**Kick-off: control module for the recirculating chillers**

Our chillers hold chip-making tools at temperature. Field service needs one control module that a technician can exchange whole. It has no keys or display; the operator panel is separate. We need 1,000 a year.

**Connections (harnesses exist)**
- From the front: latched dual-row plugs, 4.2 mm pitch. Left edge: 22 ways (six 0–10 V sensors, two 0–10 V outputs), 24 (four valve steppers), 24 (twelve switches). Near end: 24 (twelve coils). Far end: 10 and 8 (RS-485) and 4 (supply).
- From the left: three Pt100 probes on five-pole, 3.81 mm terminal plugs, and the panel's ten-way ribbon cable, IEC 60603-13.
- Panel: four M4 screws from behind, on 60 x 150 mm. Service kits hold mixed lengths, standing up to 12 mm out of the panel.

**Targets**
- Room: 135 x 215 mm on the panel, 70 mm deep, before plugs.
- Mass: under 1 kg, so that one hand can hold it while the screws are started.
- Plugs go on and come off with up to 100 N. No front connector may move more than 1.5 mm under that.
- At least 8 mm free beside each front connector at its latch, for the lever and a fingertip.
- Supply: 24 V DC, 3 A for the module and everything it drives.
- Own heat: 10 W at most. Air is 0 to 50 °C, dry, in a closed bay. No fan.
- Two inverters run alongside. Their noise, or a fault in the field wiring, must not upset the processor.
- One module serves four chiller models, set by hand, without a computer, while installed.
- The repair shop must be able to open it and change any circuit assembly without cutting anything.

**Money**
Factory cost below $220 a module. Tooling for all mechanical parts together: $4,000 at most.

Processes and suppliers are open.

**Design reasoning**

Positions are in mm from the centre of the case: x to the right, y towards the far end, z up from the chiller's panel.

**1. What the brief loads and limits**

The heaviest regular load is a plug: up to 100 N down or up, at any of seven places near the edges. A push runs through the case into the panel; a pull has to reach the four panel screws. The footprint and the 1 kg limit bound the layout, and the $4,000 of tooling bounds the processes.

**2. Two circuit boards, one above the other**

The left edge is wanted twice: by three long plugs from the front, and by probes and ribbon from the side. On one board the side connectors would push the long row about 22 mm inwards. With 15 mm for case and gaps, one board could be 120 x 200 mm at most, or 240 cm².

Two boards of 101 x 178 mm give 360 cm² in a smaller footprint, and each has its own left edge. The upper I/O board takes the front plugs and field circuits; the lower one takes the processor, probes and ribbon. This also separates noisy wiring from the processor. Optocouplers and an isolated converter carry signals and power across the boundary.

A 2 x 15 stacking connector joins the boards. Loose wires would add hand work and hinder repair.

**3. The probe blocks set the gap**

Two two-level blocks take three probes and leave one place spare. They occupy 48.4 mm of edge; three single blocks at the same 28 mm spacing would take 76.4 mm. Each block is 22.7 mm high, and header tails stand 1.9 mm below the upper board.

- 25 mm spacers: 25 − 22.7 − 1.9 = 0.4 mm left, too little.
- 30 mm spacers: 5.4 mm left. I take these.

Posts of 15 mm above the upper board put the 12.8 mm headers 3.2 mm below the cover's outer face.

**4. Columns where the plugs push**

Take the 1.6 mm upper board as a full-width beam, E = 20 GPa, I = 101 × 1.6³/12 = 34.5 mm⁴. Held only at its corners, 165 mm apart, it bends 100 × 165³/(48 × 20,000 × 34.5) = 14 mm. That fails.

Columns beside the long row reduce the span to 60 mm and the bending to about 0.65 mm. There are ten columns:

- four at the corners, on 90 x 165 mm;
- two at x = −27, beside the long row;
- two at y = −59.5, which hold the board down when the near plug is pulled;
- one at (8, 65) for the far plugs, closed by a screw;
- one at (0.5, −70.5), which only props the board when the near plug is pushed.

The columns are bought M3 hexagon spacers in nickel-plated brass. If one stud took the whole pull, that would add 100 N/5.03 mm² = 20 MPa to its tightening stress. Studs engage 4.4 mm after passing a board, cover screws 4.0 mm, and the single board screw 3.4 mm.

**5. A folded steel case**

A moulded case would need a mould beyond the tooling budget, and a conductive coating against the inverters' noise. A press die for the cover fails on the same budget. Galvanised steel, cut by laser and folded on a brake, uses stock tools, screens the boards and needs no paint in dry air.

The cover is of 1.0 mm sheet, the base of 1.5 mm. The two steel parts weigh about 615 g of the 910 g total. A cover of 1.5 mm would add about 165 g and break the 1 kg limit.

The base has 7 mm walls. Under a 100 N pull midway between the panel screws, a flat sheet would lift 1.1 mm as a beam over 150 mm; with walls the same sum gives 0.13 mm. The floor between the walls bends as well if one column takes the whole pull. In 1.0 mm sheet that would be an estimated 0.7 mm, and 1.55 mm in all with board and walls, which is over the limit. In 1.5 mm sheet it is 0.7/1.5³ = 0.2 mm.

**6. Windows cut for fingers, with a film below**

The cover has three windows. At the latches, steel stands 9.0 mm from the long row, 11.9 mm from the near header and 10.0 mm from the far ones. The long window narrows near one cover screw, away from any latch.

Through the windows a dropped screw could reach the I/O board and, across the 24 V supply, start a fire. A flame-retardant polypropylene film, 0.43 mm thick, therefore covers the board and its converter, and reaches as far past the board's ends as the windows do. It lies 8.1 mm below the cover's outer face, deep enough for a fingertip. Flaps beside the headers stand on the board and the edges fold up to the cover, so the film needs no fasteners. Only headers, plug levers, posts and switch have openings, too narrow for an M3 screw to fall through.

The left wall has an opening that runs out at the bottom, so the cover drops over the side connectors. A closed case would run about 7 W/(0.057 m² × 8 W/m²K) = 15 K above the bay. This opening lowers that, so no fan or heat sink is fitted.

**7. Setting the chiller model**

Two slide poles give four settings. The switch sits under the near window, where a small screwdriver reaches it through a 5.4 mm hole in the film.

**8. Panel screws of mixed lengths**

Four M4 clinch nuts end 0.6 mm inside the underside, so the base lies flat on the panel. The lower board has 6 mm holes above them, so a long screw passes through.

**Making, at 1,000 a year**

- Cover and base: laser-cut, deburred wherever hands reach, and folded, with one thickness each, one 1 mm inside bend radius and open relieved corners.
- Boards: four-layer FR4, surface parts on one side, leaded parts soldered selectively.
- Labels: PET film, cut on a steel-rule die, with 2 mm corner radii. They keep 3.3 mm from each other and from the windows; with a few tenths they couldn't be placed by hand.
- Insulating film: cut and creased on a steel-rule die, folded by hand.
- Bought: headers, switch, 24 V to 5 V converter, spacers, posts, screws, washers, clinched standoffs and nuts, nylon board supports.

**Assembly**

1. Solder and test both boards; snap four nylon supports into the upper one.
2. Press ten standoffs and four nuts into the base.
3. Lay in the lower board; screw in ten spacers with thread lock, 0.4 N m.
4. Lower the upper board. The supports' pegs enter their holes 2.2 mm before the stacking pins reach the socket.
5. Screw in eight posts with a weaker thread lock, so that they release before the spacers. Fit the single board screw.
6. Lay the insulating film over posts and headers.
7. Drop on the cover, fit four screws with spring washers, and apply the labels.

**Check against the brief**

- Volume: met by the processes chosen, at about four modules a working day; none needs a dedicated press tool or mould.
- Factory cost and tooling: not costed. Folded sheet and catalogue hardware serve both, but quotes must be held against $220 a module and $4,000 before release.
- Room: met. 118.6 x 193 x 60.6 mm, over the ribbon latches and screw heads.
- Mass: to be weighed. I calculate 910 g without the small surface parts. That leaves 90 g for those parts and any added columns.
- Panel screws: met. The pattern is 60 x 150 mm, and 12 mm screws pass the lower board.
- Connections: met in number and position. Hold the hole patterns of headers and converter against their data sheets before ordering boards, and the film's notches against the plugs' levers before ordering its die.
- Latch room: met, 9.0 mm at the tightest.
- Movement under 100 N: not met. Board, base walls and base floor add up to 0.65 + 0.13 + 0.2 = 0.98 mm, but the long row lies 11 mm outside its columns, and its near plug 18 mm from the nearest one. The near-end plug lies 20 mm beyond the two columns that take its pull, and the far plugs 13 mm beyond the column at (8, 65). This sum leaves all that out. Before release these overhangs must be worked out, given more columns, and tested.
- Supply within 3 A: to be tested. Resettable fuses hold less current when hot, so heavy coils must be shared between branches.
- Own heat and 50 °C air: to be tested; I estimate 7 W.
- Noise and field faults: to be tested. The isolation is not meant for mains voltage.
- Four models by hand: met.
- Repair without cutting: met. Cover, film, posts and one screw release the upper board; the spacers release the lower one.

Trade-offs I accept, and points to change before release:

- The three 24-way headers are alike, so plugs can be swapped, and the wrong coil may switch on near someone's hands. The map label and the protected outputs don't prevent this: before release the module must be made to recognise each harness by its loads, with currents too weak to switch them, and to enable no output until it has; every swap must be tested.
- The insulating film keeps the windows from airing the boards; the heat test must include it.
- Steel is only 3.3 mm wide between the long window and the end windows, and 1.0 mm between that window and one screw hole. The cover needs careful handling before it is screwed down.
- All three windows come within 1.5 mm of a bend; check the first covers for distortion.

Two changes needed before release are not in the model yet: it has no columns beyond the ten, and it lacks the harness recognition.

design.py (build123d, millimetres) builds the pieces and their assembly, and ends with product, the parts list, where each made piece names the folder of its shop programs. Its other words: bodies: what moves as one, the first standing still; joins: how the copies of a body hold; joints: a tree, each at 0 in the pose drawn; holds_by: the pair that keeps a setting, or hand, or load; stops: copies that meet at the end of a range; order: each copy with the way it comes from, and how far; show: about six seconds of the product at work; stands: false if it is held, hung or bolted down; mounted: what a wall, door or bench holds; part_of: the larger machine; yearly: how many are made in a year; spec: the ratings, loads, sizes and flows of such a product.

FILE: design.py
"""Control module of a thermo chiller: two stacked boards in a folded steel case."""
from build123d import *

ON = (Align.CENTER, Align.CENTER, Align.MIN)
UNDER = (Align.CENTER, Align.CENTER, Align.MAX)


def grid(at, pitch_x, pitch_y, count_x, count_y):
    """The places of a rectangular pattern about a centre."""
    return [(at[0] + (i - (count_x - 1) / 2) * pitch_x, at[1] + (j - (count_y - 1) / 2) * pitch_y)
            for j in range(count_y) for i in range(count_x)]


# Sheet metal
SHEET, BASE_SHEET, BEND_R = 1.0, 1.5, 1.0
RELIEF, CORNER_GAP = 0.1, 0.2  # square corner reliefs reach past the bends
COVER_W, COVER_L = 116, 193
COVER_H = 56
BASE_W, BASE_L, BASE_H = COVER_W - 3.5, COVER_L - 3.5, 7  # 0.75 inside the cover all round
WINDOW_R, WINDOW_END = 3, 93
END_WINDOW_X, END_WINDOW_W, END_WINDOW_L = 4.4, 65, 30
END_WINDOWS = grid((END_WINDOW_X, 0), 0, 2 * WINDOW_END - END_WINDOW_L, 1, 2)
LONG_LEFT, LONG_RIGHT, LONG_FAR = -52.2, -31.4, 76.5
NECK_LEFT, NECK_Y, NECK_CHAMFER = -44.7, -78.3, 1.5  # the long window narrows beside a screw
PORT_NEAR, PORT_FAR, PORT_LIP = -82, 72, 20  # opening in the left wall
SCREW_HOLE, STANDOFF_D = 3.6, 5.4
MOUNTS = grid((0, 0), 60, 150, 2, 2)  # screws through the chiller's panel go in here
MOUNT_THREAD, MOUNT_D = 4, 5.4  # clinch nuts for sheet from 1 mm, M4 x 0.7, ISO 261
MOUNT_CLEAR = 6  # a long screw passes through the processor board

# Board stack
BOARD_X, BOARD_W, BOARD_L, BOARD_T, BOARD_R = -2.5, 101, 178, 1.6, 1
LOWER_HOLE, UPPER_HOLE = 3.4, 3.6  # more play higher up, where the spacers lean
CORNERS = grid((BOARD_X, 0), 90, 165, 2, 2)
MIDDLES = [(-27, 0), (-27, 58),  # these carry the long header row and the cover's free edge
           (-20, -59.5), (22, -59.5)]  # these hold the board down when the near plug is pulled
POSTS = CORNERS + MIDDLES
ANCHOR = (8, 65)  # a spacer and a screw take the push and pull of the far plugs
PROP = (0.5, -70.5)  # a spacer whose top takes the push of the near plug
UPPER_STUDS = POSTS + [ANCHOR]
COLUMNS = UPPER_STUDS + [PROP]
STANDOFF_H, SPACER_H = 8, 30
POST_H, HEX_AF, THREAD, STUD_L, TAPPED_L, SCREW_L, WASHER_T = 15, 5.5, 3, 6, 7, 6, 1
LOWER_TOP = STANDOFF_H + BOARD_T
UPPER_Z = LOWER_TOP + SPACER_H
UPPER_TOP = UPPER_Z + BOARD_T
TOP = UPPER_TOP + POST_H + SHEET
SUPPORTS = grid((BOARD_X, -0.8), 91.6, 142.5, 2, 2)
SUPPORT_HOLE, SUPPORT_TIP_HOLE = 4, 3

# Headers: 4.2 mm dual-row power connector (Mini-Fit pattern), catch toward +y
PITCH, HEADER_W, HEADER_H = 4.2, 9.6, 12.8
CAVITY, CAVITY_DEPTH, KEY = 3.7, 10, 1.0
PIN, PIN_TOP, TAIL_D, TAIL_L, TAIL_HOLE, TAIL_ROWS = 1.14, 10, 1.1, 3.5, 1.4, 5.5
CATCH_W, CATCH_OUT, CATCH_H = 3.4, 1.4, 3.4
LEFT_ROW, FAR_ROW = -38.4, 78.2
HEADERS = {"CN3": (11, LEFT_ROW, -60.1, 90),  # columns, x, y, turn
           "CN4": (12, LEFT_ROW, -7.6, 90),
           "CN6": (12, LEFT_ROW, 47.7, 90),
           "CN8": (12, 0.5, -79.7, 0),
           "CN7": (5, -13.7, FAR_ROW, 0),
           "CN11": (2, 5.9, FAR_ROW, 0),
           "CN5": (4, 23.2, FAR_ROW, 0)}

# Other parts on the boards
TENTH, LEAD, LEAD_L, LEAD_HOLE = 2.54, 0.64, 3, 1.0
SWITCH_AT, SWITCH_W, SWITCH_L, SWITCH_H = (32.8, -81.8), 6.2, 6, 3.1
SLIDER, SLIDE, SLOT_DEPTH = 1.1, 1.8, 0.8
SLOTS = grid((0, 0), 0, TENTH, 1, 2)
CONVERTER_AT, CONVERTER_W, CONVERTER_L = (1, -56.4), 31.6, 18.1
CONVERTER_PINS = [(x * TENTH, y * TENTH) for x in (-5.5, 5.5) for y in (3, 1, -3)]  # input left, output right
STACK_AT, STACK_ROWS, SOCKET_H = (42.5, 0), 15, 8.5
STACK_PINS = grid((0, 0), TENTH, TENTH, 2, STACK_ROWS)
PROBE_W, PROBE_PITCH, PROBE_POLES = 20.4, 3.81, 5  # MCD 1,5/5-G1-3,81: each level takes an MC 1,5 plug, 11.1 high
PROBE_D, PROBE_H, PROBE_LEVELS = 21.9, 22.7, 6 * TENTH
PROBE_PIN, PROBE_HOLE = 0.8, 1.2
PROBES = grid(((PROBE_D - COVER_W) / 2, -42), 0, 28, 1, 2)
PROBE_PINS = grid((3.4, 0), 5 * TENTH, PROBE_PITCH, 2, PROBE_POLES)
RIBBON_AT = (-46.3, 25)
RIBBON_PINS = grid((0, 0), TENTH, TENTH, 2, 5)  # IEC 60603-13

# Labels
FILM, LABEL_R = 0.1, 2
MAP_LABEL, MAP_AT = (65, 86), (4.4, 16.7)
ID_LABEL, ID_AT = (56, 30), (8.5, -44.6)

# Insulating film between the I/O board and the windows
GUARD_T, GUARD_H, GUARD_END = 0.43, 7.5, WINDOW_END + 0.5  # it clears the converter by 0.5
GUARD_GAP, GUARD_LEG, POST_GAP = 0.9, 8, 7
SWITCH_GAP = 5.4  # the head of an M3 screw doesn't pass
LEVER_W, LEVER_OUT = 7, 4  # notch for the hook of a plug's lever


def pan(width, length, height, sheet):
    """A sheet with four walls folded up, and relieved, open corners."""
    bend = BEND_R + sheet
    with BuildPart() as part:
        Box(width, length, height, align=ON)
        fillet(part.edges().group_by(Axis.Z)[0], bend)
        offset(amount=-sheet, openings=part.faces().sort_by(Axis.Z)[-1])
        with GridLocations(width, length, 2, 2):
            Box(2 * (sheet + CORNER_GAP), 2 * (sheet + CORNER_GAP), height, align=ON, mode=Mode.SUBTRACT)
            Box(2 * (bend + RELIEF), 2 * (bend + RELIEF), bend + RELIEF, align=ON, mode=Mode.SUBTRACT)
    return part.part


def make_cover():
    with BuildPart() as part:
        add(pan(COVER_W, COVER_L, COVER_H, SHEET), rotation=(180, 0, 0))
        with BuildSketch() as windows:
            Polygon((NECK_LEFT, -WINDOW_END), (LONG_RIGHT, -WINDOW_END), (LONG_RIGHT, LONG_FAR),
                    (LONG_LEFT, LONG_FAR), (LONG_LEFT, NECK_Y), (NECK_LEFT, NECK_Y), align=None)
            fillet(windows.vertices().sort_by_distance((NECK_LEFT, NECK_Y))[1:], WINDOW_R)
            chamfer(windows.vertices().sort_by_distance((NECK_LEFT, NECK_Y))[0], NECK_CHAMFER)
            with Locations(END_WINDOWS):
                RectangleRounded(END_WINDOW_W, END_WINDOW_L, WINDOW_R)
            with Locations(CORNERS):
                Circle(SCREW_HOLE / 2)
        extrude(amount=-SHEET, mode=Mode.SUBTRACT)
        with BuildSketch(Plane.YZ.offset(-COVER_W / 2)):  # open below, so the cover drops over the side ports
            with Locations((PORT_NEAR, -PORT_LIP)):
                RectangleRounded(PORT_FAR - PORT_NEAR, COVER_H, WINDOW_R, align=(Align.MIN, Align.MAX))
        extrude(amount=SHEET, mode=Mode.SUBTRACT)
    return part.part


def make_base():
    with BuildPart() as part:
        add(pan(BASE_W, BASE_L, BASE_H, BASE_SHEET))
        with Locations(COLUMNS):
            Hole(STANDOFF_D / 2)
        with Locations(MOUNTS):
            Hole(MOUNT_D / 2)
    return part.part


def header_place(name, z=UPPER_TOP):
    columns, x, y, turn = HEADERS[name]
    return Location((x, y, z), turn)


def tails(columns):
    return grid((0, 0), PITCH, TAIL_ROWS, columns, 2)


def bare_board(holes, leaded):
    """The outline that both boards share, with plain holes and those for the leads of the drawn parts."""
    with BuildPart() as part:
        with BuildSketch():
            with Locations((BOARD_X, 0)):
                RectangleRounded(BOARD_W, BOARD_L, BOARD_R)
            for places, hole in holes:
                with Locations(places):
                    Circle(hole / 2, mode=Mode.SUBTRACT)
            for place, pins, hole in [(STACK_AT, STACK_PINS, LEAD_HOLE)] + leaded:
                with Locations(place), Locations(pins):
                    Circle(hole / 2, mode=Mode.SUBTRACT)
        extrude(amount=BOARD_T)
    return part.part


def make_io_board():
    headers = [(header_place(name, 0), tails(HEADERS[name][0]), TAIL_HOLE) for name in HEADERS]
    return bare_board([(UPPER_STUDS, UPPER_HOLE), (SUPPORTS, SUPPORT_HOLE)],
                      headers + [(CONVERTER_AT, CONVERTER_PINS, LEAD_HOLE)])


def make_processor_board():
    probes = [(place, PROBE_PINS, PROBE_HOLE) for place in PROBES]
    return bare_board([(COLUMNS, LOWER_HOLE), (SUPPORTS, SUPPORT_TIP_HOLE), (MOUNTS, MOUNT_CLEAR)],
                      probes + [(RIBBON_AT, RIBBON_PINS, LEAD_HOLE)])


def pin_places(columns):
    return [Location((x, y), 0 if y > 0 else 180) for x, y in grid((0, 0), PITCH, PITCH, columns, 2)]


def make_header_pin():
    with BuildPart() as part:
        Box(PIN, PIN, PIN_TOP, align=ON)
        chamfer(part.edges().group_by(Axis.Z)[-1], 0.35)
        with Locations((0, (TAIL_ROWS - PITCH) / 2, 1)):  # cranked tail
            Cylinder(TAIL_D / 2, TAIL_L + 1, align=UNDER)
    return part.part


def make_header(columns):
    length, pin = HEADER_W + (columns - 2) * PITCH, make_header_pin()
    with BuildSketch() as keyed:
        Rectangle(CAVITY, CAVITY)
        chamfer(keyed.vertices().group_by(Axis.Y)[0], KEY)
    with BuildPart() as part:
        Box(length, HEADER_W, HEADER_H, align=ON)
        with BuildSketch(Plane.XY.offset(HEADER_H)):  # square and chamfered cavities alternate in pairs
            for number, place in enumerate(grid((0, 0), -PITCH, PITCH, columns, 2)):
                row, column = divmod(number, columns)
                with Locations(place):
                    if (row + (column + 1) // 2) % 2:
                        add(keyed.sketch)
                    else:
                        Rectangle(CAVITY, CAVITY)
        extrude(amount=-CAVITY_DEPTH, mode=Mode.SUBTRACT)
        with BuildSketch(Plane.YZ):  # catch, with a ramp for the plug's lever
            with Locations((HEADER_W / 2, HEADER_H - 1 - CATCH_H)):
                Polygon((0, 0), (CATCH_OUT, 0), (CATCH_OUT, 0.8), (0, CATCH_H), align=None)
        extrude(amount=CATCH_W / 2, both=True)
        with Locations((length / 2, -PITCH / 2)):  # rib at pin 1
            Box(1, 1, HEADER_H - 1, align=ON)
        with Locations(pin_places(columns)):
            add(pin, mode=Mode.SUBTRACT)
    return part.part


def make_switch():
    with BuildPart() as part:
        Box(SWITCH_W, SWITCH_L, SWITCH_H, align=ON)
        chamfer(part.edges().filter_by(Axis.Z).group_by(Axis.X)[0].sort_by(Axis.Y)[-1], 0.8)  # marks the far pole
        with Locations(SLOTS):
            Box(SWITCH_W + 3.6, 0.8, 0.25, align=ON)  # gull-wing leads
            Box(SWITCH_W + 1.4, 1.4, SWITCH_H / 2, align=ON)
            with Locations((0, 0, SWITCH_H)):
                Box(SLIDER + SLIDE, SLIDER + 0.1, SLOT_DEPTH, align=UNDER, mode=Mode.SUBTRACT)
    return part.part


def make_slider():
    with BuildPart() as part:
        Box(SLIDER, SLIDER, SLOT_DEPTH + 0.6, align=ON)
        chamfer(part.edges().group_by(Axis.Z)[-1], 0.15)
    return part.part


def make_converter():
    lift, card = 2, 1
    with BuildPart() as part:
        with Locations((0, 0, lift)):
            Box(CONVERTER_W, CONVERTER_L, card, align=ON)
            with Locations(CONVERTER_PINS):
                Cylinder(0.9, lift, align=UNDER)
                Cylinder(0.3, lift + LEAD_L, align=UNDER)
        with Locations((0, 1, lift + card)):  # transformer and capacitors
            Box(11, 11, 4, align=ON)
            with GridLocations(20, 6, 2, 2):
                Box(3.2, 2.5, 2, align=ON)
        with Locations(grid((1, 1.5 - CONVERTER_L / 2), 7, 0, 3, 1)):  # chips along the near edge
            with Locations((0, 0, lift + card)):
                Box(3, 1.6, 0.8, align=ON)
    return part.part


def make_stack_socket():
    with BuildPart() as part:
        Box(2 * TENTH, STACK_ROWS * TENTH, SOCKET_H, align=ON)
        with Locations(STACK_PINS):
            Box(LEAD, LEAD, LEAD_L, align=UNDER)
            with Locations((0, 0, SOCKET_H)):
                Box(1, 1, 7, align=UNDER, mode=Mode.SUBTRACT)
    return part.part


def make_stack_header():
    body = SPACER_H - SOCKET_H - 0.5  # the spacers set the gap, so the bodies stay apart
    with BuildPart() as part:
        Box(2 * TENTH, STACK_ROWS * TENTH, body, align=UNDER)
        with Locations((0, 0, LEAD_L)), Locations(STACK_PINS):
            Box(LEAD, LEAD, LEAD_L + body + 6, align=UNDER)
    return part.part


def make_probe_header():  # its mouths face -x
    mouth, levels, depth = Plane.YZ.offset(-PROBE_D / 2), grid((0, PROBE_H / 2), 0, PROBE_LEVELS, 1, 2), 6.5
    with BuildSketch() as keyed:
        Rectangle(PROBE_W - 1.4, 5.6)
        chamfer(keyed.vertices().group_by(Axis.Y)[0], KEY)
    with BuildPart() as part:
        Box(PROBE_D, PROBE_W, PROBE_H, align=ON)
        with BuildSketch(mouth):
            with Locations(levels):
                add(keyed.sketch)
        extrude(amount=depth, mode=Mode.SUBTRACT)
        with BuildSketch(mouth.offset(depth)):
            with Locations(levels), GridLocations(PROBE_PITCH, 0, PROBE_POLES, 1):
                Rectangle(PROBE_PIN, PROBE_PIN)
        extrude(amount=1 - depth)
        with Locations(PROBE_PINS):
            Box(PROBE_PIN, PROBE_PIN, TAIL_L, align=UNDER)
    return part.part


def make_ribbon_header():
    front, back, half, height, depth = -10.7, 2.5, 16, 8.8, 6.5
    with BuildPart() as part:
        with BuildSketch():
            Polygon((back, 0), (back, half), (-4.6, half), (front, 11), (front, 0), align=None)
        extrude(amount=height)
        with BuildSketch(Plane.XY.offset(height / 2)):
            Polygon((-4.6, half), (-14.3, half + 1.5), (-14.3, 8.5), (-13, 8.5), (-13, 10), (-4.6, 10), align=None)
        extrude(amount=2.5, both=True)
        mirror(about=Plane.XZ)
        with Locations((front, 0, height / 2)):
            Box(2 * depth, 17.8, 6.4, mode=Mode.SUBTRACT)
            Box(2 * depth, 4.5, height, align=ON, mode=Mode.SUBTRACT)  # keyway
        with BuildSketch(Plane.YZ.offset(front + depth)):
            with Locations(grid((0, height / 2), TENTH, TENTH, 5, 2)):
                Rectangle(LEAD, LEAD)
        extrude(amount=-6)
        with Locations(RIBBON_PINS):
            Box(LEAD, LEAD, LEAD_L, align=UNDER)
    return part.part


def make_board_support():
    """Two wings catch under the I/O board. The plain peg finds the processor board before the stack's pins do."""
    neck, peg, head = SUPPORT_HOLE / 2 - 0.05, SUPPORT_TIP_HOLE / 2 - 0.1, 2.4
    seat, grip = 0.3 - BOARD_T - SPACER_H, BOARD_T + 0.3  # the spacers set the gap; 0.3 takes the scatter
    tip, root, stem, wing, barb = seat - 8, -grip - 8, 0.7, 1.4, 0.35
    with BuildPart() as part:
        with BuildSketch(Plane.XZ):
            Polygon((0, 1.2), (0, tip), (0.4, tip), (peg, tip + 1.8), (peg, seat), (neck, seat), (neck, 0), (head, 0),
                    (head, 1.2), align=None)
        revolve(axis=Axis.Z)
        fillet(part.edges().sort_by(Axis.Z)[-1], 1)
        with BuildSketch(Plane.XZ):  # room for the wings to bend
            with Locations((stem, root)):
                Rectangle(neck, -root - 1, align=Align.MIN)
            mirror(about=Plane.YZ)
        extrude(amount=neck, both=True, mode=Mode.SUBTRACT)
        with BuildSketch(Plane.XZ):
            Polygon((1.1, root), (1.8, root), (neck + barb, -grip), (1.5, -grip), align=None)
            mirror(about=Plane.YZ)
        extrude(amount=wing / 2, both=True)
    return part.part


def make_spacer(height):
    with BuildPart() as part:
        with BuildSketch():
            RegularPolygon(HEX_AF / 2, 6, major_radius=False, rotation=30)
        extrude(amount=height)
        Cylinder(THREAD / 2, STUD_L, align=UNDER)
        with Locations((0, 0, height)):
            Hole(THREAD / 2, TAPPED_L)
    return part.part


def make_standoff():
    with BuildPart() as part:
        Cylinder(STANDOFF_D / 2, STANDOFF_H, align=ON)
        Hole(THREAD / 2)
    return part.part


def make_mounting_nut():
    with BuildPart() as part:
        Cylinder(7.9 / 2, 2, align=ON)
        Cylinder(MOUNT_D / 2, 0.9, align=UNDER)
        Hole(MOUNT_THREAD / 2)
    return part.part


def make_screw():
    head_d, head_h = 5.6, 2.4
    with BuildPart() as part:
        Cylinder(head_d / 2, head_h, align=ON)
        fillet(part.edges().sort_by(Axis.Z)[-1], 1.3)
        Cylinder(THREAD / 2, SCREW_L, align=UNDER)
        for plane in (Plane.XZ, Plane.YZ):  # cross recess
            with BuildSketch(plane):
                Polygon((-1.6, head_h), (-0.5, 0.6), (0.5, 0.6), (1.6, head_h), align=None)
            extrude(amount=0.35, both=True, mode=Mode.SUBTRACT)
    return part.part


def make_lock_washer():  # DIN 7980, pressed flat
    with BuildPart() as part:
        Cylinder(5.6 / 2, WASHER_T, align=ON)
        Hole(3.1 / 2)
        Box(3, 0.3, WASHER_T, align=Align.MIN, mode=Mode.SUBTRACT)
    return part.part


def make_label(width, length):
    with BuildPart() as part:
        with BuildSketch():
            RectangleRounded(width, length, LABEL_R)
        extrude(amount=FILM)
    return part.part


def make_insulating_film():
    """Edges folded up to the cover; flaps from the header openings folded down to the I/O board."""
    with BuildPart() as part:
        with BuildSketch(Plane.XY.offset(GUARD_H)):
            with Locations((BOARD_X, 0)):
                Rectangle(BOARD_W, 2 * GUARD_END)
            with Locations(POSTS):
                Rectangle(POST_GAP, POST_GAP, mode=Mode.SUBTRACT)
            with Locations(SWITCH_AT):
                Circle(SWITCH_GAP / 2, mode=Mode.SUBTRACT)
            for name in HEADERS:
                length = HEADER_W + (HEADERS[name][0] - 2) * PITCH
                with Locations(header_place(name, 0) * Location((0.25, 0, 0))):  # room for the rib at pin 1
                    Rectangle(length + 1.3, HEADER_W + 2 * GUARD_GAP, mode=Mode.SUBTRACT)
                with Locations(header_place(name, 0)):
                    Rectangle(LEVER_W, HEADER_W / 2 + LEVER_OUT, align=(Align.CENTER, Align.MIN), mode=Mode.SUBTRACT)
        extrude(amount=GUARD_T)
        with Locations((BOARD_X, 0, GUARD_H)):
            with GridLocations(BOARD_W - GUARD_T, 0, 2, 1):
                Box(GUARD_T, 2 * GUARD_END, POST_H - GUARD_H, align=ON)
            with GridLocations(0, 2 * GUARD_END - GUARD_T, 1, 2):
                Box(BOARD_W - 2, GUARD_T, POST_H - GUARD_H, align=ON)
        for name in HEADERS:
            with Locations(header_place(name, 0) * Location((0, -HEADER_W / 2 - GUARD_GAP, 0))):
                Box(GUARD_LEG, GUARD_T, GUARD_H + GUARD_T, align=(Align.CENTER, Align.MAX, Align.MIN))
    return part.part


if __name__ == "__main__":
    standoff, mount = make_standoff(), make_mounting_nut()
    screw, washer = make_screw(), make_lock_washer()
    spacer, post, support = make_spacer(SPACER_H), make_spacer(POST_H), make_board_support()
    header_24, pin, probe, slider = make_header(12), make_header_pin(), make_probe_header(), make_slider()
    screw_seats = [(x, y, TOP) for x, y in CORNERS] + [(*ANCHOR, UPPER_TOP)]
    switch_place = Location((*SWITCH_AT, UPPER_TOP))
    pins = {name: [header_place(name) * place * pin for place in pin_places(HEADERS[name][0])] for name in HEADERS}
    assembly = Compound(children=[
        Location((0, 0, 0)) * make_base(),  # Base-1
        *[Location((x, y, 0)) * standoff for x, y in COLUMNS],  # Standoff
        *[Location((x, y, BASE_SHEET)) * mount for x, y in MOUNTS],  # Mounting nut
        Location((0, 0, STANDOFF_H)) * make_processor_board(),  # Processor board-1
        *[Location((x, y, LOWER_TOP)) * probe for x, y in PROBES],  # Probe header
        Location((*RIBBON_AT, LOWER_TOP)) * make_ribbon_header(),  # Ribbon header-1
        Location((*STACK_AT, LOWER_TOP)) * make_stack_socket(),  # Stack socket-1
        *[Location((x, y, LOWER_TOP)) * spacer for x, y in COLUMNS],  # Board spacer
        Location((0, 0, UPPER_Z)) * make_io_board(),  # IO board-1
        Location((*STACK_AT, UPPER_Z)) * make_stack_header(),  # Stack header-1
        *[header_place(name) * header_24 for name in ("CN4", "CN6", "CN8")],  # Header 24
        *(pins["CN4"] + pins["CN6"] + pins["CN8"]),  # Header pin 24
        header_place("CN3") * make_header(11),  # Header 22-1
        *pins["CN3"],  # Header pin 22
        header_place("CN7") * make_header(5),  # Header 10-1
        *pins["CN7"],  # Header pin 10
        header_place("CN5") * make_header(4),  # Header 8-1
        *pins["CN5"],  # Header pin 8
        header_place("CN11") * make_header(2),  # Header 4-1
        *pins["CN11"],  # Header pin 4
        Location((*CONVERTER_AT, UPPER_TOP)) * make_converter(),  # Converter-1
        switch_place * make_switch(),  # DIP switch-1
        *[switch_place * Location((SLIDE / 2, y, SWITCH_H - SLOT_DEPTH)) * slider for x, y in SLOTS],  # Switch slider
        *[Location((x, y, UPPER_TOP)) * support for x, y in SUPPORTS],  # Board support
        *[Location((x, y, UPPER_TOP)) * post for x, y in POSTS],  # Cover post
        Location((0, 0, UPPER_TOP)) * make_insulating_film(),  # Insulating film-1
        Location((0, 0, TOP)) * make_cover(),  # Cover-1
        *[Location((x, y, z)) * washer for x, y, z in screw_seats],  # Lock washer
        *[Location((x, y, z + WASHER_T)) * screw for x, y, z in screw_seats],  # Screw
        Location((*MAP_AT, TOP)) * make_label(*MAP_LABEL),  # Map label-1
        Location((*ID_AT, TOP)) * make_label(*ID_LABEL),  # Identity label-1
    ])


def copies(name, last, first=1):
    return [f"{name}-{n}" for n in range(first, last + 1)]


def put(names, travel=20, way=1):
    return {"put": names, "from": [0, 0, way], "travel": travel}


def hex_spacer(height, grams):
    return {"bought": f"hex spacer M3x{height} male-female, 5.5 AF", "material": "brass C360", "finish": "nickel",
            "grams": grams,
            "threads": [{"male": True, "d": THREAD, "pitch": 0.5, "from": [0, 0, 0], "to": [0, 0, -STUD_L]},
                        {"male": False, "d": THREAD, "pitch": 0.5, "from": [0, 0, height], "to": [0, 0, height - TAPPED_L]}]}


def black(name, grams):
    return {"bought": name, "material": "PBT-GF30 V0", "finish": "black plastic", "grams": grams}


HEADER_NAMES = {2 * n: f"vertical header 2x{n}, 4.2 mm pitch, 9 A" for n, *place in HEADERS.values()}
HEADER_UNITS = [[f"Header {n}-{k}", *copies(f"Header pin {n}", k * n, (k - 1) * n + 1)]
                for n, k in ((24, 1), (24, 2), (24, 3), (22, 1), (10, 1), (8, 1), (4, 1))]
STANDOFFS, NUTS = copies("Standoff", len(COLUMNS)), copies("Mounting nut", len(MOUNTS))
ON_LOWER = ["Probe header-1", "Probe header-2", "Ribbon header-1", "Stack socket-1"]
SWITCH_NAME = "DIP slide switch, 2 poles with detents, 24 V 25 mA"

product = {
    "name": "Thermo chiller control module", "yearly": 1000, "part_of": "thermo chiller",
    "pieces": {
        "Cover": {"folder": "cover", "material": "galvanised steel DX51D", "finish": "zinc steel"},
        "Base": {"folder": "base", "material": "galvanised steel DX51D", "finish": "zinc steel"},
        "IO board": {"folder": "io_board", "material": "FR4", "finish": "#0b7a45 plastic"},
        "Processor board": {"folder": "processor_board", "material": "FR4", "finish": "#0b7a45 plastic"},
        "Map label": {"folder": "map_label", "material": "PET", "finish": "#deded6 plastic"},
        "Identity label": {"folder": "identity_label", "material": "PET", "finish": "white plastic"},
        "Insulating film": {"folder": "insulating_film", "material": "PP V0", "finish": "black plastic"},
        **{f"Header {n}": {"bought": name, "material": "PA6 V0", "finish": "#ebe7e0 plastic", "grams": 0.17 * n}
           for n, name in HEADER_NAMES.items()},
        **{f"Header pin {n}": {"bought": name, "material": "brass C260", "finish": "tin", "grams": 0.14}
           for n, name in HEADER_NAMES.items()},
        "DIP switch": black(SWITCH_NAME, 0.3),
        "Switch slider": {"bought": SWITCH_NAME, "material": "PA6 V0", "finish": "white plastic", "grams": 0.01},
        "Converter": {"bought": "open-frame isolated DC-DC converter SUS62405C, 24 V to 5 V 1.2 A", "material": "FR4",
                      "finish": "#0d5c3c plastic", "grams": 4},
        "Probe header": black("two-level right-angle header MCD 1,5/5-G1-3,81, 2x5, 3.81 mm pitch", 9),
        "Ribbon header": black("latched right-angle IDC header 2x5, 2.54 mm pitch", 4),
        "Stack socket": black("board socket 2x15, 2.54 mm pitch", 3),
        "Stack header": black("raised stacking header 2x15, 2.54 mm pitch", 6),
        "Board support": {"bought": f"snap-in nylon board support with guide peg, {SPACER_H} mm", "material": "PA6",
                          "finish": "#a9c9b4 plastic", "grams": 0.5},
        "Board spacer": hex_spacer(SPACER_H, 6.6),
        "Cover post": hex_spacer(POST_H, 3.3),
        "Standoff": {"bought": "self-clinching standoff SO-3.5M3-8", "material": "free-cutting steel 11SMnPb30",
                     "finish": "zinc steel", "grams": 1,
                     "threads": [{"male": False, "d": THREAD, "pitch": 0.5, "from": [0, 0, STANDOFF_H], "to": [0, 0, 0]}]},
        "Mounting nut": {"bought": "CLINCH M4"},
        "Screw": {"bought": "ISO7045 M3x6", "finish": "nickel"},
        "Lock washer": {"bought": "spring lock washer M3, DIN 7980", "material": "spring steel", "finish": "nickel",
                        "grams": 0.13},
    },
    "bodies": {"case": [], "slider 1": ["Switch slider-1"], "slider 2": ["Switch slider-2"]},
    # Standoffs and nuts are self-clinching: the sheet flows into a groove under the head
    "joins": [*[[name, "Base-1", "press"] for name in STANDOFFS + NUTS],
              *[[name, "Processor board-1", "solder"] for name in ON_LOWER],
              *[[name, "IO board-1", "solder"] for name in ("Stack header-1", "Converter-1", "DIP switch-1")],
              *[[name, "IO board-1", "solder"] for unit in HEADER_UNITS for name in unit[1:]],
              *[[name, "IO board-1", "snap"] for name in copies("Board support", 4)],
              ["Map label-1", "Cover-1", "glue"], ["Identity label-1", "Cover-1", "glue"]],
    "joints": [{"name": f"model {n}", "type": "slide", "on": "case", "moves": f"slider {n}",
                "at": [SWITCH_AT[0], SWITCH_AT[1] + y, UPPER_TOP + SWITCH_H], "axis": [-1, 0, 0], "range": [0, SLIDE],
                "holds_by": ["DIP switch-1", f"Switch slider-{n}"]} for n, (x, y) in enumerate(SLOTS, 1)],
    "stops": [{"joint": f"model {n}", "at": end, "between": [f"Switch slider-{n}", "DIP switch-1"]}
              for n in (1, 2) for end in (0, SLIDE)],
    "order": [
        {"group": "lower", "steps": [{"put": ["Processor board-1"]}, put(ON_LOWER)]},
        {"group": "upper", "steps": [
            {"put": ["IO board-1"]},
            put(["DIP switch-1", *copies("Switch slider", 2)]),
            *[put(unit) for unit in HEADER_UNITS],
            put(["Converter-1"]),
            put(["Stack header-1"], way=-1),
            put(copies("Board support", 4), 50)]},
        {"put": ["Base-1"]},
        put(NUTS),
        put(STANDOFFS, way=-1),
        put(["@lower"]),
        put(copies("Board spacer", len(COLUMNS)), 40),  # 0.4 N m, with thread lock
        put(["@upper"], 50),
        put(copies("Cover post", len(POSTS)), 30),  # 0.4 N m, with a weaker thread lock
        put(["Lock washer-5"]),
        put(["Screw-5"]),
        put(["Insulating film-1"]),
        put(["Cover-1"], 70),
        put(copies("Lock washer", 4)),
        put(copies("Screw", 4)),
        put(["Map label-1"]),
        put(["Identity label-1"])],
    "show": [{"move": {"model 1": SLIDE}, "seconds": 1.2}, {"move": {"model 2": SLIDE}, "seconds": 1.2},
             {"light": True, "seconds": 2}, {"move": {"model 1": 0, "model 2": 0}, "seconds": 1.5}],
    "stands": False, "mounted": ["Base-1"],  # screwed to the panel of the electrical bay
    # The watts are the module's own; with the coils that it feeds it draws up to 3 A
    "spec": {"size": [None, COVER_L, None], "grams": 910, "volts": 24, "watts": 7, "range_c": [0, 50],
             "celsius": [0, 50], "ambient": 50,
             "mates": [["Mounting nut-1", "M4"], *[[unit[0], "Mini-Fit 4.2 plug"] for unit in HEADER_UNITS],
                       *[[name, "3.81 terminal plug"] for name in copies("Probe header", 2)],
                       ["Ribbon header-1", "IEC 60603-13 socket"]],
             # A plug goes on and comes off with 100 N, or 14.7 N a contact where that is less
             "loads": [{"on": name, "newtons": min(100, 14.7 * len(contacts)), "way": [0, 0, way]}
                       for name, *contacts in HEADER_UNITS for way in (-1, 1)]},
}
